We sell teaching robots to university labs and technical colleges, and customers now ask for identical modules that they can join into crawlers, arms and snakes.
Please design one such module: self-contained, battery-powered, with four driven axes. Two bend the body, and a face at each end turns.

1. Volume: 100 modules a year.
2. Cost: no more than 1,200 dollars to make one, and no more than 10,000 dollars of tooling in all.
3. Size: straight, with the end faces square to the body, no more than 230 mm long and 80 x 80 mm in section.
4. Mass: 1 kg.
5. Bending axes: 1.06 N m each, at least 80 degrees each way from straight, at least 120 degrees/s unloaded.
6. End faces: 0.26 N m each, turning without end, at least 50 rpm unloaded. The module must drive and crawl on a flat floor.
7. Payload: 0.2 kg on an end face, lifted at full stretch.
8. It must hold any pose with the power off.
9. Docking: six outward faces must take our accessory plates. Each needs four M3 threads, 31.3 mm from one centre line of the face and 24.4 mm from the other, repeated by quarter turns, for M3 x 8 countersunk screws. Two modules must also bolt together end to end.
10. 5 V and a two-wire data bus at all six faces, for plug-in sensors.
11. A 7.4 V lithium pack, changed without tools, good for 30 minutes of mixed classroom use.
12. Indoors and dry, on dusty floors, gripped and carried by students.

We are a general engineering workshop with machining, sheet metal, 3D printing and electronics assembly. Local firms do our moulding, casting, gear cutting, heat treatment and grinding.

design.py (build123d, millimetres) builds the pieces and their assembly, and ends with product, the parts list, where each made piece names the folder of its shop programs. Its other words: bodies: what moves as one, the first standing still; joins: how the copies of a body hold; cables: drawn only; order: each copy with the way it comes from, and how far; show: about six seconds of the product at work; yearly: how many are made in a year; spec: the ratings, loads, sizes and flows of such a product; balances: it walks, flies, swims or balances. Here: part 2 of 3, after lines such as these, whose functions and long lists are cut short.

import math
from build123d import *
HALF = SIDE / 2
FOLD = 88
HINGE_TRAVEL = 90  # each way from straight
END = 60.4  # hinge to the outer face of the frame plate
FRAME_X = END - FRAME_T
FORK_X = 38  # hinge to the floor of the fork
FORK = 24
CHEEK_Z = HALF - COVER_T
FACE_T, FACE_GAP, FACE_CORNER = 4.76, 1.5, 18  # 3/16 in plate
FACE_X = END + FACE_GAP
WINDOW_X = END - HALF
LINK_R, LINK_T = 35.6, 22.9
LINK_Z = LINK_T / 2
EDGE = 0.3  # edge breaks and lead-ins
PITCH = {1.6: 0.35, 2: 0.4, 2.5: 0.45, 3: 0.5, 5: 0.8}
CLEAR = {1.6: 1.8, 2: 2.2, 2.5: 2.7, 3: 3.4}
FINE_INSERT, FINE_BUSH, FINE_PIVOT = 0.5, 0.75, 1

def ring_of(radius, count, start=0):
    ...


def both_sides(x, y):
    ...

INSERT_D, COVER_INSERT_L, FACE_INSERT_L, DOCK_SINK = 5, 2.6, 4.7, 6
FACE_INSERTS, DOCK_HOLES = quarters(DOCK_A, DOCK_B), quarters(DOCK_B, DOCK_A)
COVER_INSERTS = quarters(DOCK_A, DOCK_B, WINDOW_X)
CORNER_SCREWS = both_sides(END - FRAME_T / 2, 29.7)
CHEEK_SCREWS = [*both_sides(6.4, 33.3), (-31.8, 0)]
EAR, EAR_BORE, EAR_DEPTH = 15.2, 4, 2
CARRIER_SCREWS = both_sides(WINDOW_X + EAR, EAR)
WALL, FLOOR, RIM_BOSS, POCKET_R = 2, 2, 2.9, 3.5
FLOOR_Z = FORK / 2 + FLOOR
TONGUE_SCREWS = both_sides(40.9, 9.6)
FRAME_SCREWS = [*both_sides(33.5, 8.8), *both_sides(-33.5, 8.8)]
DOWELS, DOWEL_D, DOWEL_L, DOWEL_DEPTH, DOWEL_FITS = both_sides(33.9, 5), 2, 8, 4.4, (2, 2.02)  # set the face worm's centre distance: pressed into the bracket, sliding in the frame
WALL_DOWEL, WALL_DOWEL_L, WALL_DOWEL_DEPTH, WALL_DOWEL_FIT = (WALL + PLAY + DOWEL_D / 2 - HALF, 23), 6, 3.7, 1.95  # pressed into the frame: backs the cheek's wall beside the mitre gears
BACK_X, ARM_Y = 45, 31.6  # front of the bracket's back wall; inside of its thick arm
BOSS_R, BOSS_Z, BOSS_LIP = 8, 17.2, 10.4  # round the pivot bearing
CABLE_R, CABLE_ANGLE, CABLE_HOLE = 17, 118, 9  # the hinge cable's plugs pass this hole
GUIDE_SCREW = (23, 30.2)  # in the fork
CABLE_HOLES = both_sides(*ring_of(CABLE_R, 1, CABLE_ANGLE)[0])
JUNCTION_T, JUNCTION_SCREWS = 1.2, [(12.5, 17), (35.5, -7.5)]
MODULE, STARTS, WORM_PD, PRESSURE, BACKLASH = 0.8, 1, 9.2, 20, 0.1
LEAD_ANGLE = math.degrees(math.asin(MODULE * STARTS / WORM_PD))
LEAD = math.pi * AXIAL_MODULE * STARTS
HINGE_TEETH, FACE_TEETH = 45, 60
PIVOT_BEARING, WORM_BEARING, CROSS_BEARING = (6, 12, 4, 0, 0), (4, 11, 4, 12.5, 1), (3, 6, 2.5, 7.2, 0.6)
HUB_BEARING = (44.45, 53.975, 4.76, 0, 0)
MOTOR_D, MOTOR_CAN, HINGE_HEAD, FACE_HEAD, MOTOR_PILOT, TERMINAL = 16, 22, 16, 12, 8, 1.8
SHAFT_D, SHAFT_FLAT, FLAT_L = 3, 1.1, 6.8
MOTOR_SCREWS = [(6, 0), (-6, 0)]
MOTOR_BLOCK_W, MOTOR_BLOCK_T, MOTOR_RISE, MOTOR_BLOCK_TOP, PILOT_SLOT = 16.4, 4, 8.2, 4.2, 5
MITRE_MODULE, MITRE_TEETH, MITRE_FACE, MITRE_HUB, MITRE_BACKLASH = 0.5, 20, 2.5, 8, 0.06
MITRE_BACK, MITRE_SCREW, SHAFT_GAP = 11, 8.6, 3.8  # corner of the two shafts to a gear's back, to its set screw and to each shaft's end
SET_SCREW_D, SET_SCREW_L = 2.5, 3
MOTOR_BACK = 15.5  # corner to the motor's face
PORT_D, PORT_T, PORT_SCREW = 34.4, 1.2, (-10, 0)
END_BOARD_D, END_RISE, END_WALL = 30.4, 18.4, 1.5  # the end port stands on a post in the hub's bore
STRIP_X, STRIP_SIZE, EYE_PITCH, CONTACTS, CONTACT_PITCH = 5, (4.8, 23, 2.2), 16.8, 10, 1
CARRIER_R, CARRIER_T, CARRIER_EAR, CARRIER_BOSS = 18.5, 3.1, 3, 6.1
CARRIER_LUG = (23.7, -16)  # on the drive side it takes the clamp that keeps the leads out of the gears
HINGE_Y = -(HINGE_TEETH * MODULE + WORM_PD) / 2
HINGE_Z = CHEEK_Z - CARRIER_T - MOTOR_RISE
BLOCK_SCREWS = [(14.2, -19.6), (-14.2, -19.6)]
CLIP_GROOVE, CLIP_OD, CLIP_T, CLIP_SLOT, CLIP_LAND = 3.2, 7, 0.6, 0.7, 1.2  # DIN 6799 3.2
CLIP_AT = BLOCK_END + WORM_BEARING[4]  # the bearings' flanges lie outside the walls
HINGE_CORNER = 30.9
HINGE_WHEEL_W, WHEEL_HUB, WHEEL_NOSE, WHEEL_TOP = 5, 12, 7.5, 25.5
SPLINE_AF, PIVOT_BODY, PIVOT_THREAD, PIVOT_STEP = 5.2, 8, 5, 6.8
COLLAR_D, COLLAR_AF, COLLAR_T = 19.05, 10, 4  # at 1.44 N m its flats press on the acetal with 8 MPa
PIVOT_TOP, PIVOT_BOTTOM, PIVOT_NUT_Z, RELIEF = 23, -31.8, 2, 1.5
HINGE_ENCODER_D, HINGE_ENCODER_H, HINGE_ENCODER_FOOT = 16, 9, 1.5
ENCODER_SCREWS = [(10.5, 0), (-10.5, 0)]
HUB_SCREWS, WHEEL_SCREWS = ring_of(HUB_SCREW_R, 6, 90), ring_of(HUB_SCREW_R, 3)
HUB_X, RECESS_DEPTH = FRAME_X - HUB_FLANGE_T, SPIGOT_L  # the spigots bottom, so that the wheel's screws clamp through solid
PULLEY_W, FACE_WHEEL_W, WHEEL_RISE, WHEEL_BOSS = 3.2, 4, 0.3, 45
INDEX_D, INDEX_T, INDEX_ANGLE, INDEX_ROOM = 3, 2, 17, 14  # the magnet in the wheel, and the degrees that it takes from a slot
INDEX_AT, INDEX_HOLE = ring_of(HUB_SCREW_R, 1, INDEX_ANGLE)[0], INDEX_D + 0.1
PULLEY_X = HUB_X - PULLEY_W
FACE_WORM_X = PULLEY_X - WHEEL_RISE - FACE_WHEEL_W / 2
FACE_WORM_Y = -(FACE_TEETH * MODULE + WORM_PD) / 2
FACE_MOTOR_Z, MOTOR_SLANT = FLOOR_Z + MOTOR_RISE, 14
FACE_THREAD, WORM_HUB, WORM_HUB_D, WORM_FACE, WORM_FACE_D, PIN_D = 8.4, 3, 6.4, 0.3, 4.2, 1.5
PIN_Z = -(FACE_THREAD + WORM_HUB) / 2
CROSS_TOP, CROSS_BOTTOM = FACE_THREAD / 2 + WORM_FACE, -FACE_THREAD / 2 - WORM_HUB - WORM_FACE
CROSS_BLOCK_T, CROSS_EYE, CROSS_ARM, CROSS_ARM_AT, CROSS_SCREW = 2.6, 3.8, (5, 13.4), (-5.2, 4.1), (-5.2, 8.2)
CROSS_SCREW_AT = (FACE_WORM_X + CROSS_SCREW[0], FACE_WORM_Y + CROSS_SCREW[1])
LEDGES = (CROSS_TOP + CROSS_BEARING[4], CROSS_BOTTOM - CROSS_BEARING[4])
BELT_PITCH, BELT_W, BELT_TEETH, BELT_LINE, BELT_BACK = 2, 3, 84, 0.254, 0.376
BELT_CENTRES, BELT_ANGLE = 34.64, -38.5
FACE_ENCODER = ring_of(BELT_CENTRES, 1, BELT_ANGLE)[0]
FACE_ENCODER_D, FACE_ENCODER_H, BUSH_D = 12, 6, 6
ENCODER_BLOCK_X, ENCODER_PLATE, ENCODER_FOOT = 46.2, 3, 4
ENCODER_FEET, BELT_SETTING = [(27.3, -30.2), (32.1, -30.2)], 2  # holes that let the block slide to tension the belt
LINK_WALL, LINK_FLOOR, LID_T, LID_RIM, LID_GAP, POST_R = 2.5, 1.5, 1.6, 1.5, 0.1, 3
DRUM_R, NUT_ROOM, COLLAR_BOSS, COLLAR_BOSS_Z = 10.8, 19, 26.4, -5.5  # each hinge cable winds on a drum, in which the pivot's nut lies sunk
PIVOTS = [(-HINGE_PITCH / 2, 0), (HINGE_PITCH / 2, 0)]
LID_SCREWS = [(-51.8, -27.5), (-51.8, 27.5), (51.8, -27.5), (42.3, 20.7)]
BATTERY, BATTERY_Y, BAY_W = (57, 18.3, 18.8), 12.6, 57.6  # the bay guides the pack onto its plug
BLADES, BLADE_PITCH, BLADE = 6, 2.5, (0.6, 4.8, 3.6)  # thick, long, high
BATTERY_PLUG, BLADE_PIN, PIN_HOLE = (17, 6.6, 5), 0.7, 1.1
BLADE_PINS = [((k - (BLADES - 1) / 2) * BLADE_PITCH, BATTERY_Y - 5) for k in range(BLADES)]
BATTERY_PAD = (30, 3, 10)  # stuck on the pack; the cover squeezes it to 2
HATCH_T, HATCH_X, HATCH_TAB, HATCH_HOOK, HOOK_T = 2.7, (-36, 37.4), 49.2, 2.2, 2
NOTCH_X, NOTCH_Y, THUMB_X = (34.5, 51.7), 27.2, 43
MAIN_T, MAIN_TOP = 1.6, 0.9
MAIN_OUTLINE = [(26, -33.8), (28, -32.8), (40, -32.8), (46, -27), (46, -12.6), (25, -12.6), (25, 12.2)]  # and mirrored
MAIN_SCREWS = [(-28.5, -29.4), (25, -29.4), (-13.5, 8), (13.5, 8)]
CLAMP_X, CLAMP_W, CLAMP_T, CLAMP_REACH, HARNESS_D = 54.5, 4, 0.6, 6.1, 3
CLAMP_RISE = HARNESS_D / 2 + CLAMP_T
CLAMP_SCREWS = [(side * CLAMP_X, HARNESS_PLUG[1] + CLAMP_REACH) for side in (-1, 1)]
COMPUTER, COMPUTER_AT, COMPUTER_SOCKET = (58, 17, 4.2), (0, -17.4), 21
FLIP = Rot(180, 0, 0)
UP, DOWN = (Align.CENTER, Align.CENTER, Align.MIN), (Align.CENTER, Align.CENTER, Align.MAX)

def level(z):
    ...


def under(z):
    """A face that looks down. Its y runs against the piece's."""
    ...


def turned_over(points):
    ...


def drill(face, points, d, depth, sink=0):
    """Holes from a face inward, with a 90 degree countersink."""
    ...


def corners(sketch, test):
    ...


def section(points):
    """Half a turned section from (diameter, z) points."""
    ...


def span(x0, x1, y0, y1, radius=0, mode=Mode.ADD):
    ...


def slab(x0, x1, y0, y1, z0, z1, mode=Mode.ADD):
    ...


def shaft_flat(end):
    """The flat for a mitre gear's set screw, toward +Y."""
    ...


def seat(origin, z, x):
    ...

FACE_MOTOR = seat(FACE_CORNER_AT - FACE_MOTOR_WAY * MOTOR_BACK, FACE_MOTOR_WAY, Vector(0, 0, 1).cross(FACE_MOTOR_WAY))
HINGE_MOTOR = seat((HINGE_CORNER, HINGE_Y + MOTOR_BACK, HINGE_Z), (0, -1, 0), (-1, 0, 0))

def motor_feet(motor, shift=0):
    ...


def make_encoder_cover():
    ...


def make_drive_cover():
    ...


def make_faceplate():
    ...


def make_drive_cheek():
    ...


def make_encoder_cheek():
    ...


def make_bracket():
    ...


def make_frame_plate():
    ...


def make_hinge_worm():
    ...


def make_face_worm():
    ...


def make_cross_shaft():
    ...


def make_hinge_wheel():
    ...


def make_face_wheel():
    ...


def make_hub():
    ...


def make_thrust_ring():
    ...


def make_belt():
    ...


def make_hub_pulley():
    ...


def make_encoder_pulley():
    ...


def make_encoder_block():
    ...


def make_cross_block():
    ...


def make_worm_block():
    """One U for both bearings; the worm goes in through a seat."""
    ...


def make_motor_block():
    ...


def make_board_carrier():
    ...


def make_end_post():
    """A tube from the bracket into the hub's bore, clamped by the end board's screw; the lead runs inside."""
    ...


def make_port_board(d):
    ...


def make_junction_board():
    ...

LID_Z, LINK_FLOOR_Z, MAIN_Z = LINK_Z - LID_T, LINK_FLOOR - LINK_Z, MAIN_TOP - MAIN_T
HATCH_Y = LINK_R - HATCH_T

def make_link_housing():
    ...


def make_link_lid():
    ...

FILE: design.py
def make_battery_cover():
    with BuildPart() as cover:
        slab(HATCH_X[0] + LID_GAP, HATCH_X[1], HATCH_Y, LINK_R, -LINK_Z, LINK_Z)
        slab(HATCH_X[1] - HATCH_T, HATCH_X[1], NOTCH_Y, HATCH_Y, -LINK_Z, LINK_Z)
        slab(HATCH_X[1], HATCH_TAB, NOTCH_Y, NOTCH_Y + HATCH_T, -LINK_Z, LINK_Z)
        slab(HATCH_X[0] - HATCH_HOOK, HATCH_X[0] + HATCH_HOOK, HATCH_Y - HOOK_T, HATCH_Y, LINK_FLOOR_Z + 0.2, LID_Z - 0.2)  # hooks behind the wall
        drill(Plane((THUMB_X, NOTCH_Y + HATCH_T, 0), z_dir=(0, 1, 0)), [(0, 0)], CLEAR[3], HATCH_T)
    return cover.part


JOURNAL_Z = FORK / 2 + PIVOT_BEARING[2]
PIVOT_D, SPLINE_END = PIVOT_BEARING[0], 0.2 - JOURNAL_Z
PIVOT = [(0, PIVOT_BOTTOM), (PIVOT_THREAD - 1.2, PIVOT_BOTTOM), (PIVOT_THREAD, PIVOT_BOTTOM + 0.6), (PIVOT_THREAD, -WHEEL_TOP), (PIVOT_THREAD - 1.2, -WHEEL_TOP), (PIVOT_THREAD - 1.2, RELIEF - WHEEL_TOP),
         (PIVOT_D - 1, RELIEF - WHEEL_TOP), (PIVOT_D, RELIEF + 0.5 - WHEEL_TOP), (PIVOT_D, -FORK / 2), (WHEEL_NOSE, -FORK / 2), (WHEEL_NOSE, -LINK_Z), (COLLAR_D, -LINK_Z), (COLLAR_D, COLLAR_T - LINK_Z),
         (PIVOT_BODY, COLLAR_T - LINK_Z), (PIVOT_BODY, LID_Z - 0.8), (PIVOT_STEP, LID_Z - 0.2), (PIVOT_STEP, FORK / 2), (PIVOT_D, FORK / 2), (PIVOT_D, PIVOT_TOP - EDGE), (PIVOT_D - 2 * EDGE, PIVOT_TOP), (0, PIVOT_TOP)]


def make_pivot_shaft():
    with BuildPart() as shaft:
        revolve(section(PIVOT), Axis.Z)
        for way in (1, -1):
            slab(-COLLAR_D, COLLAR_D, *sorted((way * COLLAR_AF / 2, way * COLLAR_D)), -LINK_Z, 0, Mode.SUBTRACT)
        with BuildSketch(level(SPLINE_END)):  # the wheel's spline
            Circle(PIVOT_D)
            RegularPolygon((SPLINE_AF - 0.03) / 2, 6, major_radius=False, mode=Mode.SUBTRACT)
        extrude(amount=JOURNAL_Z - WHEEL_TOP, mode=Mode.SUBTRACT)
    return shaft.part


def make_main_board():
    with BuildPart() as board:
        with BuildSketch() as outline:
            Polygon(*MAIN_OUTLINE, *[(-x, y) for x, y in MAIN_OUTLINE[::-1]], align=None)
            fillet(outline.vertices(), 1)
        extrude(amount=MAIN_T)
        drill(level(MAIN_T), MAIN_SCREWS, CLEAR[2.5], MAIN_T)
        drill(level(MAIN_T), BLADE_PINS, PIN_HOLE, MAIN_T)
    return board.part


# ---- Bought parts
def hex_socket(z, across, depth):
    with Locations((0, 0, z - depth / 2)):
        for turn in (0, 60, 120):
            Box(across, across / math.sqrt(3), depth, rotation=(0, 0, turn), mode=Mode.SUBTRACT)


def make_countersunk_screw(length):
    """ISO 10642 M2."""
    with BuildPart() as screw:
        revolve(section([(0, 0), (0, -length), (1.6, -length), (2, 0.2 - length), (2, -1.24), (4.48, 0)]), Axis.Z)
        hex_socket(0, 1.3, 0.85)
    return screw.part


def make_cap_screw(d, length, head, high, key):
    with BuildPart() as screw:
        revolve(section([(0, high), (0, -length), (0.76 * d, -length), (d, 0.12 * d - length), (d, 0), (head, 0), (head, 0.9 * high), (head - 0.2 * high, high)]), Axis.Z)
        hex_socket(high, key, 0.6 * high)
    return screw.part


def make_set_screw():
    with BuildPart() as screw:
        revolve(section([(0, 0), (0, -SET_SCREW_L), (SET_SCREW_D - 2 * EDGE, -SET_SCREW_L), (SET_SCREW_D, EDGE - SET_SCREW_L), (SET_SCREW_D, 0)]), Axis.Z)
        hex_socket(0, 1.3, 1.2)
    return screw.part


def make_pin(d, length):
    """A dowel or a disc magnet."""
    with BuildPart() as pin:
        Cylinder(d / 2, length, align=UP)
        chamfer(pin.edges().filter_by(GeomType.CIRCLE), 0.2)
    return pin.part


def make_clip():
    with BuildPart() as clip:
        with BuildSketch():
            Circle(CLIP_OD / 2)
            Circle(CLIP_GROOVE / 2, mode=Mode.SUBTRACT)
            span(0, CLIP_OD, -1.4, 1.4, mode=Mode.SUBTRACT)
        extrude(amount=CLIP_T)
    return clip.part


def make_nut(d, across, high, collar=0):
    with BuildPart() as nut:
        with BuildSketch():
            RegularPolygon(across / 2, 6, major_radius=False)
        extrude(amount=high)
        revolve(section([(0, 0), (across, 0), (across * 1.2, across * 0.06), (across * 1.2, high - across * 0.06), (across, high), (0, high)]), Axis.Z, mode=Mode.INTERSECT)
        if collar:
            with Locations((0, 0, high)):
                Cone(across * 0.47, across * 0.4, collar, align=UP)
        drill(level(high + collar), [(0, 0)], d, high + collar)
    return nut.part


THUMB_HEAD, THUMB_H, THUMB_L, COIN_SLOT = 9, 6, 10, 1.6  # the head stands as high as the fork's floor lets it


def make_thumb_screw():
    with BuildPart() as screw:
        Cylinder(THUMB_HEAD / 2, THUMB_H, align=UP)
        chamfer(screw.edges().filter_by(GeomType.CIRCLE), EDGE)
        with PolarLocations(THUMB_HEAD / 2, 24):
            Box(0.5, 0.5, THUMB_H, rotation=(0, 0, 45), align=UP, mode=Mode.SUBTRACT)
        slab(-COIN_SLOT / 2, COIN_SLOT / 2, -THUMB_HEAD, THUMB_HEAD, THUMB_H - COIN_SLOT, THUMB_H, Mode.SUBTRACT)
        Cylinder(1.5, THUMB_L, align=DOWN)
    return screw.part


def make_insert(length):
    """M3 inside M5 x 0.5, with a star drive in its mouth."""
    with BuildPart() as insert:
        Cylinder(INSERT_D / 2, length, align=DOWN)
        chamfer(insert.edges().filter_by(GeomType.CIRCLE), 0.2)
        drill(level(0), [(0, 0)], 3, length, 3.6)
        drill(level(0), ring_of(1.45, 6), 1, 0.8)
    return insert.part


PIN_L = 6


def make_spring_pin():
    with BuildPart() as pin:
        Cylinder(PIN_D / 2, PIN_L)
        chamfer(pin.edges().filter_by(GeomType.CIRCLE), 0.15)
        Cylinder(PIN_D / 2 - 0.3, PIN_L, mode=Mode.SUBTRACT)
        slab(-0.09, 0.09, 0, PIN_D, -PIN_L, PIN_L, Mode.SUBTRACT)
    return pin.part


def make_inner_ring(bore, outside, width, *flange):
    land = bore + 0.3 * (outside - bore)
    with BuildPart() as ring:
        revolve(section([(bore, 0), (land, 0), (land, width), (bore, width)]), Axis.Z)
    return ring.part


def make_outer_ring(bore, outside, width, flange, flange_w):
    """With its two shields; a flange stands on z = 0."""
    shield, land = bore + 0.3 * (outside - bore) + 0.1, outside - 0.28 * (outside - bore)
    rim = [(flange, 0), (flange, flange_w), (outside, flange_w)] if flange else [(outside - 0.3, 0), (outside, 0.15)]
    with BuildPart() as ring:
        revolve(section([(shield, 0.25), (land, 0.25), (land, 0), *rim, (outside, width - 0.15), (outside - 0.3, width), (land, width), (land, width - 0.25), (shield, width - 0.25)]), Axis.Z)
    return ring.part


def make_motor(head):
    back = -head - MOTOR_CAN
    with BuildPart() as motor:
        revolve(section([(0, -3), (0, back), (MOTOR_D - 1, back), (MOTOR_D - 0.2, back + 0.4), (MOTOR_D - 0.2, -head - 0.4), (MOTOR_D - 1, -head - 0.4), (MOTOR_D - 1, -head), (MOTOR_D, -head),
                         (MOTOR_D, -EDGE), (MOTOR_D - 2 * EDGE, 0), (MOTOR_PILOT, 0), (MOTOR_PILOT, 1), (SHAFT_D + 0.06, 1), (SHAFT_D + 0.06, -3)]), Axis.Z)
        slab(-3, 3, -1.5, 1.5, back - TERMINAL, back)  # two-pole terminal
        drill(level(0), MOTOR_SCREWS, 1.6, 3)
    return motor.part


def make_motor_shaft():
    end = MOTOR_BACK - SHAFT_GAP
    with BuildPart() as shaft:
        revolve(section([(0, -3), (SHAFT_D, -3), (SHAFT_D, end - EDGE), (SHAFT_D - 2 * EDGE, end), (0, end)]), Axis.Z)
        shaft_flat(end)
    return shaft.part


def mitre_gap(share):
    """One gap between teeth, at a share of the way from the apex to the back cone, from the spur gear that rolls like it."""
    cone, alpha = MITRE_TEETH * MITRE_MODULE / math.sqrt(2), math.radians(PRESSURE)

    def flank(r):
        here = math.acos(min(cone * math.cos(alpha) / r, 1))
        angle = (math.pi * MITRE_MODULE / 2 + MITRE_BACKLASH) / (2 * cone) + math.tan(here) - here - math.tan(alpha) + alpha
        return share * r * math.sin(angle), share * (r * math.cos(angle) - cone)

    right = [flank(cone + k * MITRE_MODULE) for k in (-1.25, 0, 1.2)]
    left = [(-u, v) for u, v in right[::-1]]
    with BuildSketch(Plane(Vector(1, 0, -1).normalized() * cone * share, (0, 1, 0), (1, 0, -1))) as gap:
        with BuildLine():
            ThreePointArc(*right)
            Line(right[-1], left[0])
            ThreePointArc(*left)
            Line(left[-1], right[0])
        make_face()
    return gap.sketch


def make_mitre_gear():
    """About the apex of its cones. The teeth stand a quarter of a pitch off the axes, so that two of these mesh."""
    pitch_d, rise = MITRE_TEETH * MITRE_MODULE, MITRE_MODULE / math.sqrt(2)
    heel, toe = (pitch_d + 2 * rise, rise - pitch_d / 2), 1 - MITRE_FACE * math.sqrt(2) / pitch_d
    tip = (heel[0] * toe, heel[1] * toe)
    with BuildPart() as gap:
        loft([mitre_gap(share) for share in (toe - 0.1, 1.05)], ruled=True)
    with BuildPart() as gear:
        revolve(section([(SHAFT_D + 0.01, -MITRE_BACK), (MITRE_HUB, -MITRE_BACK), (MITRE_HUB, MITRE_HUB / 2 - pitch_d), heel, tip,
                         (tip[0] - 2 * (SHAFT_GAP + tip[1]), -SHAFT_GAP), (SHAFT_D + 0.01, -SHAFT_GAP)]), Axis.Z)
        add([Rot(0, 0, (k + 0.25) * 360 / MITRE_TEETH) * gap.part for k in range(MITRE_TEETH)], mode=Mode.SUBTRACT)
        drill(Plane((0, MITRE_HUB / 2, -MITRE_SCREW), z_dir=(0, 1, 0)), [(0, 0)], SET_SCREW_D, MITRE_HUB / 2)
    return gear.part


def make_hinge_encoder():
    with BuildPart() as case:
        with BuildSketch():
            SlotCenterToCenter(2 * ENCODER_SCREWS[0][0], 5)
        extrude(amount=HINGE_ENCODER_FOOT)
        Cylinder(HINGE_ENCODER_D / 2, HINGE_ENCODER_H, align=UP)
        drill(under(0), [(0, 0)], 10, HINGE_ENCODER_H - 1.6)
        drill(level(HINGE_ENCODER_FOOT), ENCODER_SCREWS, CLEAR[2], HINGE_ENCODER_FOOT)
        slab(-HINGE_ENCODER_D / 2 - 0.4, -6, -2.5, 2.5, HINGE_ENCODER_H - 3, HINGE_ENCODER_H)  # three-pole socket
    return case.part


def make_magnet_hub():
    """A push-on plastic hub with the magnet moulded in."""
    with BuildPart() as hub:
        with Locations((0, 0, 0.5)):
            Cylinder(4.6, HINGE_ENCODER_H - 2.4, align=UP)
        drill(under(0), [(0, 0)], PIVOT_D - 0.03, PIVOT_TOP - BOSS_Z)
    return hub.part


def make_face_encoder():
    with BuildPart() as case:
        Cylinder(FACE_ENCODER_D / 2, FACE_ENCODER_H, align=DOWN)
        Cylinder(BUSH_D / 2, ENCODER_PLATE, align=UP)
        drill(level(ENCODER_PLATE), [(0, 0)], SHAFT_D + 0.06, ENCODER_PLATE + 2)
    return case.part


def make_encoder_shaft():
    with BuildPart() as shaft:
        end = HUB_X - ENCODER_BLOCK_X
        revolve(section([(0, -2), (SHAFT_D, -2), (SHAFT_D, end - EDGE), (SHAFT_D - 2 * EDGE, end), (0, end)]), Axis.Z)
    return shaft.part


CONTACT_Y = [(k - (CONTACTS - 1) / 2) * CONTACT_PITCH for k in range(CONTACTS)]
STRIP_EYES = both_sides(STRIP_X, EYE_PITCH / 2)


def make_contact_strip():
    with BuildPart() as strip:
        with Locations((STRIP_X, 0, 0)):
            Box(*STRIP_SIZE, align=UP)
        drill(level(STRIP_SIZE[2]), STRIP_EYES, 3.4, STRIP_SIZE[2])
    return strip.part


def make_contacts():
    """Ten gold spring fingers with their solder tails, and two brass inserts."""
    x, top = STRIP_X - STRIP_SIZE[0] / 2, STRIP_SIZE[2]
    with BuildPart() as contacts:
        with BuildSketch(*[Plane.XZ.offset(y) for y in CONTACT_Y]):
            Polygon((x - 1.8, 0), (x, 0), (x, top), (x + 2.4, top), (x + 2.4, top + 0.15), (x + 1.2, top + 0.35), (x - 0.15, top + 0.15), (x - 0.15, 0.15), (x - 1.8, 0.15), align=None)
        extrude(amount=0.22, both=True)
        with Locations(*STRIP_EYES):
            Cylinder(1.7, top + 0.1, align=UP)
        drill(level(top + 0.1), STRIP_EYES, 2, top, 2.5)
    return contacts.part


def make_battery():
    """With a funnelled slot for each blade, and a tab to draw it out by."""
    thick, long, high = BLADE
    with BuildPart() as pack:
        Box(*BATTERY, align=(Align.CENTER, Align.MIN, Align.MIN))
        fillet(pack.edges().filter_by(Axis.X), 2)
        with BuildSketch(level(MAIN_TOP + BATTERY_PLUG[2] / 2 - LINK_FLOOR_Z)):
            with Locations(*[(x, 0) for x, _ in BLADE_PINS]):
                Polygon((-1, 0), (1, 0), (thick / 2, 1), (thick / 2, long + 0.5), (-thick / 2, long + 0.5), (-thick / 2, 1), align=None)
        extrude(amount=high / 2 + 1, both=True, mode=Mode.SUBTRACT)
        slab(BATTERY_PAD[0] / 2 + 1, BATTERY[0] / 2, BATTERY[1], BATTERY[1] + 0.4, 4, BATTERY[2] - 4)
    return pack.part


def make_battery_blades():
    """Six blades, and their pins through the board."""
    thick, long, high = BLADE
    with BuildPart() as blades:
        for x, y in BLADE_PINS:
            with BuildSketch(Plane.YZ.offset(x)) as blade:
                span(y - BATTERY_Y - BLADE_PIN, long, (BATTERY_PLUG[2] - high) / 2, (BATTERY_PLUG[2] + high) / 2)
                chamfer(corners(blade, lambda u, v: u > 0), 0.6)
            extrude(amount=thick / 2, both=True)
            with Locations((x, y - BATTERY_Y, BATTERY_PLUG[2] / 2)):
                Box(BLADE_PIN, BLADE_PIN, BATTERY_PLUG[2] / 2 + MAIN_T + 1, align=DOWN)
    return blades.part


def make_battery_plug():
    """Moulded round its blades."""
    blades = make_battery_blades()
    with BuildPart() as plug:
        Box(*BATTERY_PLUG, align=(Align.CENTER, Align.MAX, Align.MIN))
        add(blades, mode=Mode.SUBTRACT)
    return plug.part


def make_battery_pad():
    with BuildPart() as pad:
        Box(*BATTERY_PAD, align=(Align.CENTER, Align.MIN, Align.CENTER))
    return pad.part


def make_cable_clamp():
    """A strip bent round the cable, its two ends under one screw."""
    with BuildPart() as clamp:
        with BuildSketch(Plane.YZ):
            span(-CLAMP_REACH, POST_R - 0.5, 0, 2 * CLAMP_T)
            with Locations((-CLAMP_REACH, CLAMP_RISE)):
                Circle(HARNESS_D / 2 + CLAMP_T)
                Circle(HARNESS_D / 2, mode=Mode.SUBTRACT)
        extrude(amount=CLAMP_W / 2, both=True)
        drill(level(2 * CLAMP_T), [(0, 0)], CLEAR[2], 2 * CLAMP_T)
    return clamp.part


def make_grommet():
    """Split: it is laid round the cable, which it grips, and pushed into the cheek's floor from inside."""
    with BuildPart() as grommet:
        revolve(section([(HARNESS_D, -FLOOR / 2), (HARNESS_D + 1, -FLOOR), (CABLE_HOLE + 0.2, -FLOOR), (CABLE_HOLE + 0.2, 0), (CABLE_HOLE + 2, 0), (CABLE_HOLE + 2, 1),
                         (HARNESS_D + 2 * EDGE, 1), (HARNESS_D, 1 - EDGE)]), Axis.Z)
    return grommet.part


def make_computer():
    """Hangs under the main board by its two sockets."""
    length, width, high = COMPUTER
    with BuildPart() as module:
        with Locations((COMPUTER_SOCKET, 0, 0), (-COMPUTER_SOCKET, 0, 0)):
            Box(8.4, 4, 1.5, align=DOWN)
        with BuildSketch(level(-1.5)):
            RectangleRounded(length, width, 1.5)
        extrude(amount=-1)
        with Locations((-16, 0, -2.5), (0, 0, -2.5), (18, 0, -2.5)):  # radio, processor, card holder
            Box(13, 13, high - 2.5, align=DOWN)
    return module.part


# ---- Places
LINK = Pos(0, 0, HALF)
HALVES = [LINK * Pos(x, y) * Rot(0, 0, straight + FOLD) for (x, y), straight in zip(PIVOTS, (180, 0))]
SIDES = [half * side for half in HALVES for side in (Location(), FLIP)]  # encoder side, drive side
ENDS = ("front", "rear")


def on_axis(x, y=0, z=0):
    """Z along the faceplate's axis, at x from the hinge."""
    return seat((x, y, z), (1, 0, 0), (0, 1, 0))


def in_halves(*places):
    return [half * place for half in HALVES for place in places]


def in_drives(*places):
    return in_halves(*[FLIP * place for place in places])


def on_face(face, points):
    return [(face.location if isinstance(face, Plane) else face) * Pos(x, y) for x, y in points]


def heading(place, x, y, z):
    return (place * Pos(x, y, z)).position - place.position


MOTORS = [half * motor for half in HALVES for motor in (FLIP * HINGE_MOTOR, FACE_MOTOR)]  # hinge, face
HINGE_WORM_AT = seat((0, HINGE_Y, HINGE_Z), (1, 0, 0), (0, 1, 0))
WORM_BEARINGS = [HINGE_WORM_AT * turn * Pos(0, 0, -CLIP_AT) for turn in (FLIP, Location())]
WORM_CLIPS = [bearing * FLIP * Rot(0, 0, turn) for bearing, turn in zip(WORM_BEARINGS, (90, -90))]  # open toward the cover
FACE_WORM_AT = Pos(FACE_WORM_X, FACE_WORM_Y) * Rot(0, 0, 90)
CROSS_SHAFT_AT = Pos(FACE_WORM_X, FACE_WORM_Y) * Rot(0, 0, 90 - MOTOR_SLANT)
CROSS_BEARINGS = [Pos(FACE_WORM_X, FACE_WORM_Y, CROSS_TOP), Pos(FACE_WORM_X, FACE_WORM_Y, CROSS_BOTTOM) * FLIP]
MITRES = in_halves(FLIP * HINGE_MOTOR * Pos(0, 0, MOTOR_BACK), FLIP * HINGE_WORM_AT * Pos(0, 0, HINGE_CORNER), FACE_MOTOR * Pos(0, 0, MOTOR_BACK), CROSS_SHAFT_AT * Pos(0, 0, FACE_MOTOR_Z))
END_POST_AT = seat((BACK_X - PORT_T, 0, 0), (1, 0, 0), (0, 0, 1))
PORT_BOARDS = [half * place for half in HALVES for place in (Pos(WINDOW_X, 0, CHEEK_Z - PORT_T), FLIP * Pos(WINDOW_X, 0, CHEEK_Z - PORT_T), END_POST_AT * Pos(0, 0, END_RISE))]
SIDE_BOARDS, END_BOARDS = PORT_BOARDS[0:2] + PORT_BOARDS[3:5], PORT_BOARDS[2::3]
PORT_TOPS = [board * Pos(0, 0, PORT_T) for board in PORT_BOARDS]
ENCODER_AT = on_axis(ENCODER_BLOCK_X, *FACE_ENCODER)
LEAD_CLAMP = Pos(WINDOW_X + CARRIER_LUG[0], -CARRIER_LUG[1], CARRIER_T - CHEEK_Z) * Rot(0, 0, -90)

if __name__ == "__main__":
    sunk_6, sunk_8, sunk_20 = (make_countersunk_screw(length) for length in (6, 8, 20))
    cap_4, cap_6, cap_8 = (make_cap_screw(2, length, 3.8, 2, 1.5) for length in (4, 6, 8))
    small_6, small_12 = (make_cap_screw(1.6, length, 3, 1.6, 1.5) for length in (6, 12))

    def copies(piece, places):
        return [place * piece for place in places]

    assembly = Compound(children=[
        LINK * make_link_housing(),  # Link housing-1
        LINK * Pos(0, 0, LID_Z) * make_link_lid(),  # Link lid-1
        LINK * make_battery_cover(),  # Battery cover-1
        LINK * seat((THUMB_X, NOTCH_Y + HATCH_T, 0), (0, 1, 0), (1, 0, 0)) * make_thumb_screw(),  # Thumb screw-1
        LINK * Pos(0, BATTERY_Y, LINK_FLOOR_Z) * make_battery(),  # Battery-1
        LINK * Pos(0, BATTERY_Y + BATTERY[1], 0) * make_battery_pad(),  # Battery pad-1

        LINK * Pos(0, BATTERY_Y, MAIN_TOP) * make_battery_plug(),  # Battery plug-1
        LINK * Pos(0, BATTERY_Y, MAIN_TOP) * make_battery_blades(),  # Battery blades-1
        LINK * Pos(0, 0, MAIN_Z) * make_main_board(),  # Main board-1
        LINK * Pos(*COMPUTER_AT, MAIN_Z) * make_computer(),  # Computer-1
        *copies(make_cap_screw(2.5, 8, 4.5, 2.5, 2), on_face(LINK * Pos(0, 0, MAIN_TOP), MAIN_SCREWS)),  # Board screw
        *copies(make_cable_clamp(), in_halves(Pos(*GUIDE_SCREW, BOSS_Z)) + on_face(LINK * Pos(0, 0, MAIN_Z), CLAMP_SCREWS) + in_halves(LEAD_CLAMP)),  # Cable clamp
        *copies(cap_4, in_halves(LEAD_CLAMP * Pos(0, 0, 2 * CLAMP_T))),  # Lug screw
        *copies(cap_6, on_face(LINK * Pos(0, 0, MAIN_Z + 2 * CLAMP_T), CLAMP_SCREWS)),  # Clamp screw
        *copies(sunk_6, on_face(LINK * Pos(0, 0, LINK_Z), LID_SCREWS)),  # Lid screw
        *copies(make_pivot_shaft(), on_face(LINK, PIVOTS)),  # Pivot shaft
        *copies(make_nut(PIVOT_BODY, 13, 4), on_face(LINK * Pos(0, 0, PIVOT_NUT_Z), PIVOTS)),  # Pivot nut
        *copies(make_hinge_wheel(), in_drives(Pos(0, 0, HINGE_Z) * Rot(0, 0, -90))),  # Hinge wheel
        *copies(make_nut(PIVOT_THREAD, 8, 4.7, 1.5), in_drives(Pos(0, 0, WHEEL_TOP))),  # Wheel nut
        *copies(make_inner_ring(*PIVOT_BEARING), [side * Pos(0, 0, FORK / 2) for side in SIDES]),  # Pivot bearing inner
        *copies(make_outer_ring(*PIVOT_BEARING), [side * Pos(0, 0, FORK / 2) for side in SIDES]),  # Pivot bearing outer
        *copies(make_magnet_hub(), in_halves(Pos(0, 0, BOSS_Z))),  # Magnet hub
        *copies(make_hinge_encoder(), in_halves(Pos(0, 0, BOSS_Z))),  # Hinge encoder
        *copies(cap_6, in_halves(*on_face(level(BOSS_Z + HINGE_ENCODER_FOOT), ENCODER_SCREWS))),  # Encoder screw
        *copies(make_encoder_cheek(), HALVES),  # Encoder cheek
        *copies(make_grommet(), [half * Pos(*hole, FLOOR_Z) for half, hole in zip(HALVES, CABLE_HOLES)]),  # Grommet
        *copies(sunk_8, in_halves(Pos(*GUIDE_SCREW, FORK / 2) * FLIP)),  # Guide screw
        *copies(make_nut(2, 4, 1.6), in_halves(Pos(*GUIDE_SCREW, BOSS_Z + 2 * CLAMP_T))),  # Guide nut
        *copies(make_junction_board(), in_halves(Pos(0, 0, BOSS_Z))),  # Junction board
        *copies(cap_6, in_halves(*on_face(level(BOSS_Z + JUNCTION_T), JUNCTION_SCREWS))),  # Junction screw
        *copies(make_drive_cheek(), in_halves(FLIP)),  # Drive cheek
        *copies(make_bracket(), HALVES),  # Bracket
        *copies(cap_6, [side * screw for side in SIDES for screw in on_face(level(FLOOR_Z), TONGUE_SCREWS)]),  # Cheek screw
        *copies(make_frame_plate(), in_halves(on_axis(FRAME_X))),  # Frame plate
        *copies(sunk_20, in_halves(*on_face(on_axis(FORK_X) * FLIP, FRAME_SCREWS))),  # Frame screw
        *copies(make_pin(DOWEL_D, DOWEL_L), in_halves(*on_face(on_axis(FRAME_X - DOWEL_L / 2), DOWELS))),  # Frame dowel
        *copies(make_pin(DOWEL_D, WALL_DOWEL_L), in_halves(on_axis(FRAME_X + WALL_DOWEL_DEPTH - WALL_DOWEL_L, *WALL_DOWEL))),  # Wall dowel
        *copies(make_encoder_cover(), in_halves(Pos(0, 0, CHEEK_Z))),  # Encoder cover
        *copies(make_drive_cover(), in_drives(Pos(0, 0, CHEEK_Z))),  # Drive cover
        *copies(sunk_8, [side * screw for side in SIDES for screw in on_face(level(HALF), CORNER_SCREWS + CHEEK_SCREWS)]),  # Cover screw
        *copies(make_insert(COVER_INSERT_L), [side * insert for side in SIDES for insert in on_face(level(HALF), COVER_INSERTS)]),  # Cover insert
        *copies(make_board_carrier(), [side * Pos(WINDOW_X, 0, CHEEK_Z) for side in SIDES]),  # Board carrier
        *copies(cap_4, [side * screw for side in SIDES for screw in on_face(level(HALF - EAR_DEPTH), CARRIER_SCREWS)]),  # Carrier screw
        *copies(make_port_board(PORT_D), SIDE_BOARDS),  # Port board
        *copies(make_end_post(), in_halves(END_POST_AT)),  # End post
        *copies(make_port_board(END_BOARD_D), END_BOARDS),  # End board
        *copies(make_contact_strip(), PORT_TOPS),  # Contact strip
        *copies(make_contacts(), PORT_TOPS),  # Contacts
        *copies(make_cap_screw(3, 6, 5.5, 2, 2), [board * Pos(*PORT_SCREW, PORT_T) for board in SIDE_BOARDS]),  # Port screw
        *copies(make_cap_screw(3, 25, 5.5, 2, 2), [board * Pos(*PORT_SCREW, PORT_T) for board in END_BOARDS]),  # End screw
        *copies(make_motor(HINGE_HEAD), MOTORS[0::2]),  # Hinge motor
        *copies(make_motor_shaft(), MOTORS[0::2]),  # Hinge motor shaft
        *copies(make_motor(FACE_HEAD), MOTORS[1::2]),  # Face motor
        *copies(make_motor_shaft(), MOTORS[1::2]),  # Face motor shaft
        *copies(make_motor_block(), MOTORS),  # Motor block
        *copies(small_6, [motor * screw for motor in MOTORS for screw in on_face(level(MOTOR_BLOCK_T), MOTOR_SCREWS)]),  # Motor screw
        *copies(sunk_6, in_halves(*on_face(FLIP * Pos(0, 0, CHEEK_Z - PORT_T), motor_feet(HINGE_MOTOR)), *on_face(under(FORK / 2), turned_over(motor_feet(FACE_MOTOR))))),  # Foot screw
        *copies(make_mitre_gear(), MITRES),  # Mitre gear
        *copies(make_set_screw(), [gear * seat((0, SHAFT_FLAT + SET_SCREW_L, -MITRE_SCREW), (0, 1, 0), (1, 0, 0)) for gear in MITRES]),  # Set screw
        *copies(make_hinge_worm(), in_drives(HINGE_WORM_AT)),  # Hinge worm
        *copies(make_worm_block(), in_drives(HINGE_WORM_AT)),  # Worm block
        *copies(make_inner_ring(*WORM_BEARING), in_drives(*WORM_BEARINGS)),  # Worm bearing inner
        *copies(make_outer_ring(*WORM_BEARING), in_drives(*WORM_BEARINGS)),  # Worm bearing outer
        *copies(make_clip(), in_drives(*WORM_CLIPS)),  # Worm clip
        *copies(sunk_6, in_drives(*on_face(level(HALF), BLOCK_SCREWS))),  # Block screw
        *copies(make_face_worm(), in_halves(FACE_WORM_AT)),  # Face worm
        *copies(make_cross_shaft(), in_halves(CROSS_SHAFT_AT)),  # Cross shaft
        *copies(make_spring_pin(), in_halves(CROSS_SHAFT_AT * seat((0, 0, PIN_Z), (0, 1, 0), (1, 0, 0)))),  # Worm pin
        *copies(make_cross_block(), in_halves(Pos(FACE_WORM_X, FACE_WORM_Y, LEDGES[0]), Pos(FACE_WORM_X, FACE_WORM_Y, LEDGES[1] - CROSS_BLOCK_T))),  # Cross block
        *copies(make_inner_ring(*CROSS_BEARING), in_halves(*CROSS_BEARINGS)),  # Cross bearing inner
        *copies(make_outer_ring(*CROSS_BEARING), in_halves(*CROSS_BEARINGS)),  # Cross bearing outer
        *copies(cap_8, in_halves(Pos(*CROSS_SCREW_AT, LEDGES[0] + CROSS_BLOCK_T), Pos(*CROSS_SCREW_AT, LEDGES[1] - CROSS_BLOCK_T) * FLIP)),  # Cross block screw
        *copies(make_faceplate(), in_halves(on_axis(FACE_X))),  # Faceplate
        *copies(make_insert(FACE_INSERT_L), in_halves(*on_face(on_axis(FACE_X + FACE_T), FACE_INSERTS))),  # Face insert
        *copies(sunk_8, in_halves(*on_face(on_axis(FACE_X + FACE_T), HUB_SCREWS))),  # Hub screw
        *copies(make_thrust_ring(), in_halves(on_axis(END))),  # Thrust ring
        *copies(make_inner_ring(*HUB_BEARING), in_halves(on_axis(FRAME_X))),  # Hub bearing inner
        *copies(make_outer_ring(*HUB_BEARING), in_halves(on_axis(FRAME_X))),  # Hub bearing outer
        *copies(make_hub(), in_halves(on_axis(HUB_X))),  # Hub
        *copies(make_hub_pulley(), in_halves(on_axis(PULLEY_X))),  # Hub pulley
        *copies(make_face_wheel(), in_halves(on_axis(FACE_WORM_X))),  # Face wheel
        *copies(make_countersunk_screw(12), in_halves(*on_face(on_axis(FACE_WORM_X - FACE_WHEEL_W / 2) * FLIP, WHEEL_SCREWS))),  # Wheel screw
        *copies(make_pin(INDEX_D, INDEX_T), in_halves(on_axis(FACE_WORM_X - FACE_WHEEL_W / 2, *INDEX_AT))),  # Index magnet
        *copies(make_belt(), in_halves(on_axis(PULLEY_X + PULLEY_W / 2) * Rot(0, 0, BELT_ANGLE))),  # Belt
        *copies(make_encoder_block(), in_halves(on_axis(ENCODER_BLOCK_X))),  # Encoder block
        *copies(small_12, in_halves(*on_face(on_axis(ENCODER_BLOCK_X) * FLIP, turned_over(ENCODER_FEET)))),  # Encoder block screw
        *copies(make_face_encoder(), in_halves(ENCODER_AT)),  # Face encoder
        *copies(make_encoder_shaft(), in_halves(ENCODER_AT)),  # Face encoder shaft
        *copies(make_encoder_pulley(), in_halves(on_axis(PULLEY_X, *FACE_ENCODER) * Rot(0, 0, BELT_ANGLE))),  # Encoder pulley
    ])


# ---- The product
YEARLY = 100
VOLTS, PAYLOAD = 7.4, 0.2
# All gears are greased at assembly (NLGI 2 with PTFE). Worm (0.45) and mitre gears (0.95) then pass on 0.43 of a motor's torque:
# The worms' lead angle of 5 degrees lies only one degree under their friction angle, and vibration may eat that: no axis holds surely without current until friction rings are fitted.
HINGE_DRIVE, FACE_DRIVE = {"rated": 1.06, "peak": 1.44, "speed": 150}, {"rated": 0.26, "peak": 0.58, "speed": 384}
HINGE_RATIO, FACE_RATIO = HINGE_TEETH // STARTS, FACE_TEETH // STARTS
PER_HALF = {"Pivot bearing inner": 2, "Pivot bearing outer": 2, "Encoder screw": 2, "Junction screw": 2, "Cheek screw": 4, "Frame screw": 4, "Frame dowel": 2, "Cover screw": 10, "Cover insert": 8,
            "Board carrier": 2, "Carrier screw": 4, "Port board": 2, "Contact strip": 3, "Contacts": 3, "Port screw": 2, "Motor block": 2, "Motor screw": 4, "Foot screw": 4,
            "Mitre gear": 4, "Set screw": 4, "Worm bearing inner": 2, "Worm bearing outer": 2, "Worm clip": 2, "Block screw": 2, "Cross block": 2,
            "Cross bearing inner": 2, "Cross bearing outer": 2, "Cross block screw": 2, "Face insert": 4, "Hub screw": 6, "Wheel screw": 3, "Encoder block screw": 2}


def made(name, material, finish, threads=()):
    return {name: {"folder": name.lower().replace(" ", "_"), "material": material, "finish": finish, **({"threads": list(threads)} if threads else {})}}


def thread(male, d, start, end, pitch=None):
    return {"male": male, "d": d, "pitch": pitch or PITCH[d], "from": list(start), "to": list(end)}


def bought(name, finish, grams, material=None, threads=()):
    return {"bought": name, "finish": finish, "grams": grams, **({"material": material} if material else {}), **({"threads": list(threads)} if threads else {})}


def screw(name):
    return {"bought": name, "finish": "stainless steel"}


def bearing(name, unit, grams):
    return {f"{name} {ring}": bought(unit, "steel", round(grams * share, 1)) for ring, share in (("inner", 0.35), ("outer", 0.65))}


def insert(length):
    return bought(f"threaded insert M3 in M5x0.5, {length:.1f} long", "stainless steel", round(0.1 * length, 1), "stainless steel 303",
                  [thread(True, INSERT_D, (0, 0, 0), (0, 0, -length), FINE_INSERT), thread(False, 3, (0, 0, 0), (0, 0, -length))]) | {"inside": "blackened steel"}


def motor(name, unit, grams):
    return {name: bought(unit, "steel", grams, threads=[thread(False, 1.6, (x, y, 0), (x, y, -3)) for x, y in MOTOR_SCREWS]), f"{name} shaft": bought(unit, "steel", 0.4)}


ACETAL, ALLOY = ("acetal (POM)", "#e9eae4 plastic"), ("aluminium 6061-T6", "aluminium")
BLADE_PLUG = f"battery blade connector, {BLADES} poles at {BLADE_PITCH} mm, 7 A a blade"
HINGE_SENSOR, FACE_SENSOR = "absolute magnetic kit encoder 16 mm, 3.3 V, analogue, for a 6 mm shaft", "absolute magnetic shaft encoder 12 mm, 3.3 V, analogue, with lead and plug"
STRIP = "spring contact strip, 10 poles, 1 A, with two M2 inserts"
PIECES = {
    **made("Link housing", *ACETAL), **made("Link lid", *ACETAL), **made("Battery cover", *ACETAL), **made("Encoder cheek", *ACETAL), **made("Drive cheek", *ACETAL),
    **made("Bracket", *ACETAL), **made("Frame plate", *ACETAL), **made("Hub", *ACETAL), **made("Hub pulley", *ACETAL),
    **made("End post", *ACETAL), **made("Thrust ring", "nylon PA6", "black plastic"),
    **made("Encoder cover", *ALLOY), **made("Drive cover", *ALLOY), **made("Faceplate", *ALLOY), **made("Board carrier", *ALLOY),
    **made("Motor block", *ALLOY), **made("Worm block", *ALLOY), **made("Cross block", *ALLOY), **made("Encoder block", *ALLOY), **made("Encoder pulley", *ALLOY),
    **made("Hinge wheel", "phosphor bronze", "bronze"), **made("Face wheel", "phosphor bronze", "bronze"),
    **made("Hinge worm", "case-hardening steel 16MnCr5", "steel"), **made("Face worm", "case-hardening steel 16MnCr5", "steel"),
    **made("Pivot shaft", "stainless steel 303", "stainless steel"), **made("Cross shaft", "stainless steel 303", "stainless steel"),
    **made("Main board", "FR4", "#0f6b48 plastic"), **made("Port board", "FR4", "#0f6b48 plastic"), **made("End board", "FR4", "#0f6b48 plastic"), **made("Junction board", "FR4", "#0f6b48 plastic"),
    **motor("Hinge motor", "planetary gear motor 16 mm, 7.4 V, 12:1, 1125 rpm unloaded, 0.068 N m at 1.45 A, 0.079 N m at 1.67 A, drag 0.007 N m, output on ball bearings for 60 N", 32),
    **motor("Face motor", "planetary gear motor 16 mm, 7.4 V, 3.5:1, 3840 rpm unloaded, 0.017 N m at 1 A, 0.0226 N m at 1.33 A, output on ball bearings for 60 N", 28),
    "Mitre gear": bought(f"mitre gear, module {MITRE_MODULE}, {MITRE_TEETH} teeth, bore {SHAFT_D}, nitrided steel, 0.2 N m", "steel", 2.4,
                         threads=[thread(False, SET_SCREW_D, (0, MITRE_HUB / 2, -MITRE_SCREW), (0, SHAFT_D / 2, -MITRE_SCREW))]),
    **bearing("Pivot bearing", "ball bearing MR126-ZZ, 6 x 12 x 4", 1.7), **bearing("Worm bearing", "flanged ball bearing F694-ZZ, 4 x 11 x 4", 1.8),
    **bearing("Cross bearing", "flanged ball bearing MF63-ZZ, 3 x 6 x 2.5", 0.3), **bearing("Hub bearing", "thin-section ball bearing KAA17, 44.45 x 53.975 x 4.76", 22),
    "Hinge encoder": bought(HINGE_SENSOR, "black plastic", 2), "Magnet hub": bought(HINGE_SENSOR, "black plastic", 0.9, "acetal (POM)"),
    "Face encoder": bought(FACE_SENSOR, "black plastic", 3, threads=[thread(True, BUSH_D, (0, 0, 0), (0, 0, ENCODER_PLATE), FINE_BUSH)]),
    "Face encoder shaft": bought(FACE_SENSOR, "steel", 0.6),
    "Belt": bought(f"timing belt GT2, {BELT_TEETH} teeth, {BELT_W} wide", "black rubber", 0.7, "rubber"),
    "Contact strip": bought(STRIP, "black plastic", 0.4), "Contacts": bought(STRIP, "gold", 0.3),
    "Battery": bought("lithium polymer pack 2S, 7.4 V 800 mAh, 16 A, with protection, thermistor, cell tap, blade socket and pull tab", "#2a4a8a plastic", 40),
    "Battery plug": bought(BLADE_PLUG, "black plastic", 0.8), "Battery blades": bought(BLADE_PLUG, "gold", 0.7),
    "Battery pad": bought("self-adhesive foam pad 30 x 10 x 3", "black foam", 0.1, "foam"),
    "Cable clamp": bought(f"loop clamp for {HARNESS_D} mm, M2", "black plastic", 0.2, "nylon PA6"),
    "Grommet": bought(f"split rubber grommet for a {CABLE_HOLE} mm hole, bore {HARNESS_D}", "black rubber", 0.1, "rubber"),
    "Computer": bought("computer module 720 MHz with wireless LAN and Bluetooth, 3.3 V, 2 W", "#1c5a38 plastic", 6),
    "Thumb screw": bought(f"knurled thumb screw M3x{THUMB_L}, head {THUMB_HEAD} x {THUMB_H} with a coin slot", "stainless steel", 3.2, threads=[thread(True, 3, (0, 0, 0), (0, 0, -THUMB_L))]),
    "Port screw": bought("low head socket screw DIN 7984 M3x6", "stainless steel", 0.6, threads=[thread(True, 3, (0, 0, 0), (0, 0, -6))]),
    "End screw": bought("low head socket screw DIN 7984 M3x25", "stainless steel", 1.5, threads=[thread(True, 3, (0, 0, -13), (0, 0, -25))]),
    "Worm pin": bought("spring pin ISO 8752 1.5x6", "blackened steel", 0.05, "spring steel"),
    "Cover insert": insert(COVER_INSERT_L), "Face insert": insert(FACE_INSERT_L),
    # Screws in metal and the pivot nuts are fitted with thread locker. The frame screws are tightened to 0.08 N m.
    "Pivot nut": screw("ISO4035 M8x1"),  # with this fine thread it is sold as ISO 8675
    "Wheel nut": screw("ISO7040 M5"), "Guide nut": screw("ISO4032 M2"), "Set screw": screw("ISO4026 M2.5x3"),
    "Frame dowel": screw("ISO2338 2x8"), "Wall dowel": screw("ISO2338 2x6"), "Worm clip": {"bought": "DIN6799 3.2", "finish": "blackened steel"}, "Index magnet": {"bought": "MAGNET 3x2", "finish": "nickel"},
    **{name: screw("ISO10642 M2x6") for name in ("Lid screw", "Foot screw", "Block screw")}, **{name: screw("ISO10642 M2x8") for name in ("Cover screw", "Hub screw", "Guide screw")},
    "Wheel screw": screw("ISO10642 M2x12"), "Frame screw": screw("ISO10642 M2x20"), **{name: screw("ISO4762 M2x4") for name in ("Carrier screw", "Lug screw")}, "Cross block screw": screw("ISO4762 M2x8"),
    **{name: screw("ISO4762 M2x6") for name in ("Encoder screw", "Cheek screw", "Clamp screw", "Junction screw")}, "Board screw": screw("ISO4762 M2.5x8"),
    "Motor screw": screw("ISO4762 M1.6x6"), "Encoder block screw": screw("ISO4762 M1.6x12"),
}


def half_of(k):
    """The bodies, joints, joins and steps of the front (0) or the rear (1) half."""
    half, end, lead_clamp = HALVES[k], ENDS[k], numbers("Cable clamp", 6)[4 + k]

    def one(piece, n=0):
        return f"{piece}-{PER_HALF.get(piece, 1) * k + n + 1}"

    def every(*pieces):
        return [one(piece, n) for piece in pieces for n in range(PER_HALF.get(piece, 1))]

    def share(piece, n, parts=2):
        count = PER_HALF[piece] // parts
        return [one(piece, count * n + i) for i in range(count)]

    def hinge(name, on, moves, place, axis=(0, 0, 1), **more):
        return {"name": f"{end} {name}", "type": "hinge", "on": on if on == "link" else f"{end} {on}", "moves": f"{end} {moves}", "at": place.position, "axis": heading(place, *axis), **more}

    bodies = {"half": every("Encoder cheek", "Grommet", "Cable clamp", "Guide screw", "Guide nut", "Junction board", "Junction screw",
                            "Drive cheek", "Bracket", "Cheek screw", "Frame plate", "Frame screw", "Frame dowel", "Wall dowel", "Encoder cover", "Drive cover", "Cover screw", "Cover insert",
                            "Pivot bearing outer", "Hinge encoder", "Encoder screw", "Board carrier", "Carrier screw", "Port board", "End post", "End board", "Contact strip", "Contacts", "Port screw", "End screw",
                            "Hinge motor", "Face motor", "Motor block", "Motor screw", "Foot screw", "Worm block", "Worm bearing outer", "Block screw", "Cross block",
                            "Cross bearing outer", "Cross block screw", "Hub bearing outer", "Belt", "Encoder block", "Encoder block screw", "Face encoder", "Lug screw") + [one("Thrust ring"), lead_clamp],
              "faceplate": every("Faceplate", "Face insert", "Hub screw", "Hub bearing inner", "Hub", "Hub pulley", "Face wheel", "Wheel screw", "Index magnet"),
              "hinge worm": every("Hinge worm", "Worm bearing inner", "Worm clip"), "face worm": every("Face worm", "Cross shaft", "Worm pin", "Cross bearing inner"),
              "encoder": every("Face encoder shaft", "Encoder pulley")}
    joints = [hinge("hinge", "link", "half", half, range=[-FOLD - HINGE_TRAVEL, HINGE_TRAVEL - FOLD]),
              hinge("face", "half", "faceplate", half * on_axis(FRAME_X), after={f"{other} hinge": 0 for other in ENDS}),
              hinge("hinge worm", "half", "hinge worm", half * FLIP * HINGE_WORM_AT), hinge("face worm", "half", "face worm", half * FACE_WORM_AT),
              hinge("encoder", "half", "encoder", half * ENCODER_AT)]
    for n, drive in enumerate(("hinge", "face")):
        bodies[f"{drive} rotor"] = [one(f"{drive.title()} motor shaft"), one("Mitre gear", 2 * n), one("Set screw", 2 * n)]
        bodies[f"{drive} worm"] += [one("Mitre gear", 2 * n + 1), one("Set screw", 2 * n + 1)]
        joints.append(hinge(f"{drive} rotor", "half", f"{drive} rotor", MOTORS[2 * k + n]))
    couples = [{"follows": f"{end} hinge worm", "drive": f"{end} hinge", "ratio": -HINGE_RATIO, "between": every("Hinge worm", "Hinge wheel")},
               {"follows": f"{end} face worm", "drive": f"{end} face", "ratio": FACE_RATIO, "between": every("Face worm", "Face wheel")},
               {"follows": f"{end} encoder", "drive": f"{end} face", "between": every("Encoder pulley", "Hub pulley"), "belt": one("Belt")},
               *[{"follows": f"{end} {drive} rotor", "drive": f"{end} {drive} worm", "ratio": -1, "between": share("Mitre gear", n)} for n, drive in enumerate(("hinge", "face"))]]
    drives = [{"joint": f"{end} hinge", "by": every("Hinge motor", "Hinge motor shaft"), **HINGE_DRIVE},
              {"joint": f"{end} face", "by": every("Face motor", "Face motor shaft"), **FACE_DRIVE}]
    joins = [[one("Magnet hub"), one("Pivot shaft"), "press"], [one("Encoder pulley"), one("Face encoder shaft"), "glue"], [one("Worm pin"), one("Face worm"), "press"],
             [one("Hub bearing outer"), one("Frame plate"), "press"], [one("Cross bearing inner", 1), one("Cross shaft"), "glue"], [one("Grommet"), one("Encoder cheek"), "press"],
             *[[one("Pivot bearing outer", n), one(cheek), "press"] for n, cheek in enumerate(("Encoder cheek", "Drive cheek"))],
             *[[ring, one("Worm block"), "press"] for ring in every("Worm bearing outer")], *[[one("Cross bearing outer", n), one("Cross block", n), "press"] for n in (0, 1)],
             [one("Wall dowel"), one("Frame plate"), "press"],
             *[[dowel, one("Bracket"), "press"] for dowel in every("Frame dowel")], [one("Index magnet"), one("Face wheel"), "glue"], [one("Pivot shaft"), "Link housing-1", "press"],
             *[[insert, one(plate), "glue"] for plate, inserts in (("Faceplate", every("Face insert")), ("Encoder cover", share("Cover insert", 0)), ("Drive cover", share("Cover insert", 1)))
               for insert in inserts],  # with thread locker
             *[[contacts, board, "solder"] for contacts, board in zip(every("Contacts"), every("Port board", "End board"))]]

    def put(what, way=None, travel=0, frame=half):
        what = [what] if isinstance(what, str) else what
        return {"put": what, **({"from": heading(frame, *way), "travel": travel} if way else {})}

    def moved(what, *moves):
        return {"put": [what], "path": [heading(half, *move) for move in moves]}

    def group(name, *steps):
        return {"group": f"{end} {name}", "steps": list(steps)}

    def rings(kind, n=0):
        return [one(f"{kind} bearing {ring}", n) for ring in ("inner", "outer")]

    def port(n):
        return group(f"port {n + 1}", put(one("Port board", n) if n < 2 else one("End board")), put([one("Contact strip", n), one("Contacts", n)], (0, 0, 1), 10, PORT_BOARDS[3 * k + n]))

    def port_fitted(n):
        return [put(f"@{end} port {n + 1}", (0, 0, 1), 25, PORT_BOARDS[3 * k + n]), put(one("Port screw", n) if n < 2 else one("End screw"), (0, 0, 1), 30, PORT_BOARDS[3 * k + n])]

    def mitre(n):
        return [put(one("Mitre gear", n), (0, 0, 1), 15, MITRES[4 * k + n]), put(one("Set screw", n), (0, 1, 0), 4, MITRES[4 * k + n])]

    def motor_unit(n, drive):
        at = MOTORS[2 * k + n]
        return group(f"{drive} motor", put(one("Motor block", n)), put(every(f"{drive.title()} motor", f"{drive.title()} motor shaft"), (0, 0, -1), 20, at),
                     put(share("Motor screw", n), (0, 0, 1), 15, at), *mitre(2 * n))

    out, up, down = (1, 0, 0), (0, 0, 1), (0, 0, -1)
    back = (-1, 0, 0)
    steps = [
        *[port(n) for n in range(3)], motor_unit(0, "hinge"), motor_unit(1, "face"),
        group("encoder cheek", put(one("Encoder cheek")), put(rings("Pivot"), down, 10), put(one("Guide screw"), down, 10), put(f"@{end} face motor", up, 30), put(share("Foot screw", 1), down, 10)),
        *[group(f"cross block {n + 1}", put(one("Cross block", n)), put(rings("Cross", n), way, 6)) for n, way in enumerate((down, up))],
        group("face worm", put(one("Cross shaft")), put(one("Face worm"), up, 20), put(one("Worm pin"), (0, 1, 0), 10, half * CROSS_SHAFT_AT)),
        group("hub", put(one("Hub")), put(one("Hub pulley"), back, 10)),
        group("face encoder", put(one("Encoder block")), put(every("Face encoder", "Face encoder shaft"), back, 15), put(one("Encoder pulley"), out, 10)),
        group("frame", put(one("Frame plate")), put(one("Wall dowel"), back, 10), put(rings("Hub"), back, 10), put(f"@{end} hub", back, 20), put(one("Thrust ring"), out, 10),
              put(one("Faceplate"), out, 10), put(every("Face insert", "Hub screw"), out, 12),
              put(f"@{end} face encoder", back, 20), put(every("Encoder block screw"), back, 15),
              {"put": [one("Belt")], "in_place": "wound"},  # a closed belt, laid over both pulleys while the block is loose
              put(one("Face wheel"), back, 10), put(every("Wheel screw", "Index magnet"), back, 15)),
        group("body", put(one("Bracket")), put(every("Frame dowel"), out, 10), put(f"@{end} cross block 2", down, 10), put(one("Cross block screw", 1), down, 12),
              put(one("End post"), out, 10), *port_fitted(2), put(f"@{end} frame", out, 30),  # the end port's lead is plugged in before its board is screwed down
              {**moved(f"@{end} face worm", (0, 0, 6 * LEAD), (0, 0, 20)), "lead": LEAD, "at": (half * FACE_WORM_AT).position},
              put(f"@{end} cross block 1", up, 35), put(every("Frame screw"), back, 22), put(one("Cross block screw"), up, 12), *mitre(3),
              put(f"@{end} encoder cheek", up, 25), put(share("Cheek screw", 0), up, 25), put(one("Junction board"), up, 25), put(every("Junction screw"), up, 25)),
        put(f"@{end} body", up, 60), put(one("Grommet"), up, 25), put(one("Cable clamp"), up, 25), put(one("Guide nut"), up, 20),
        put(every("Hinge encoder", "Magnet hub"), up, 25), put(every("Encoder screw"), up, 25),
        group("drive cheek", put(one("Drive cheek")), put(rings("Pivot", 1), up, 10)),
        put(f"@{end} drive cheek", down, 30), put(share("Cheek screw", 1), down, 25), put(one("Hinge wheel"), down, 25), put(one("Wheel nut"), down, 15),
        group("hinge worm", put(one("Worm block")), put(rings("Worm", 1), back, 10), put(one("Hinge worm"), out, 40), put(rings("Worm"), out, 15), put(every("Worm clip"), up, 10), *mitre(1)),
        group("drive carrier", put(one("Board carrier", 1)), put(f"@{end} hinge motor", up, 20), put(share("Foot screw", 0), down, 10), *port_fitted(1),
              put(lead_clamp, up, 20), put(one("Lug screw"), up, 20)),  # the motor's and the port's leads are taped together to fill the clamp
        group("hinge drive", put(one("Drive cover")), put(f"@{end} hinge worm", up, 20), put(every("Block screw"), down, 12), moved(f"@{end} drive carrier", (0, -2, 0), (0, 0, 25)),
              put(share("Carrier screw", 1) + share("Cover insert", 1), down, 12)),
        moved(f"@{end} hinge drive", (7 * math.tan(math.radians(LEAD_ANGLE)), 0, -7), (0, 0, -25)), put(share("Cover screw", 1), down, 12),
        group("encoder carrier", put(one("Board carrier")), *port_fitted(0), put(one("Encoder cover"), up, 10), put(share("Carrier screw", 0) + share("Cover insert", 0), up, 10)),
        put(f"@{end} encoder carrier", up, 20), put(share("Cover screw", 0), up, 12),  # last, when all leads are in the junction board
    ]
    return {"bodies": {f"{end} {name}": parts for name, parts in bodies.items()}, "joints": joints, "couples": couples, "drives": drives, "joins": joins, "order": steps,
            "tools": [{"on": one("Faceplate"), "at": (half * Pos(FACE_X + FACE_T, 0, 0)).position, "payload_kg": PAYLOAD}]}


MOTOR_LEAD, ENCODER_LEAD, PORT_LEAD = (0.8, ("red", "black")), (0.6, ("red", "white", "black")), (0.6, ("red", "yellow", "black", "blue"))  # AWG 26 and 30
MOTOR_CORES, SIGNAL_CORES = (0.7, ("red", "black", "orange", "brown")), (0.5, ("red", "white", "black", "green", "grey", "black", "orange", "yellow", "blue"))  # of a hinge cable
BEND_R, CABLE_BEND = 2.5, 3 * HARNESS_D
LOOP_Z, CHANNEL_WAY, PLUG_Z = FLOOR_Z - CABLE_BEND, 42.4, CHEEK_Z - PORT_T - 1.45
LOOP_RADII, LOOP_ANGLES = (LINK_R - LINK_WALL - HARNESS_D / 2 - 0.2, DRUM_R + HARNESS_D / 2 + 0.3), (-20, 30)  # along the wall and on the drum; where the bight of each loop lies
SHEATH_X, GUIDE_END = CLAMP_X - CLAMP_W / 2 - 0.5, GUIDE_SCREW[0] + CLAMP_W / 2 + 0.5  # the sheath ends just past each clamp
SH_TOP, PH_TOP, LOW_WAY, HIGH_WAY = BOSS_Z + JUNCTION_T + 4.3, BOSS_Z + JUNCTION_T + 6.6, 26.6, 29


def beside(points, offset):
    """The line that keeps its offset from another one through all corners."""
    line = []
    for a, b, c in zip(points, points[1:], points[2:]):
        before = (b - a).normalized()
        mitre = (before + (c - b).normalized()).normalized()
        line.append(b + offset - before * (offset.dot(mitre) / before.dot(mitre)))
        offset -= mitre * (2 * offset.dot(mitre))
    return line

def wire(d, colour, bodies, line, offset):
    """Runs beside a line, with its corners rounded; each corner is fast to a body."""
    points = beside([line[0] * 2 - line[1], *line, line[-1] * 2 - line[-2]], offset)
    ways = [(b - a).normalized() for a, b in zip(line, line[1:])]
    through = [[bodies[0], points[0], ways[0]]]
    for body, point, before, after in zip(bodies[1:], points[1:], ways, ways[1:]):
        reach = BEND_R * math.tan(math.radians(before.get_angle(after)) / 2)
        through += [[body, point - before * reach, before], [body, point + after * reach, after]]
    return {"d": d, "finish": f"{colour} plastic", "through": through + [[bodies[-1], points[-1], ways[-1]]]}
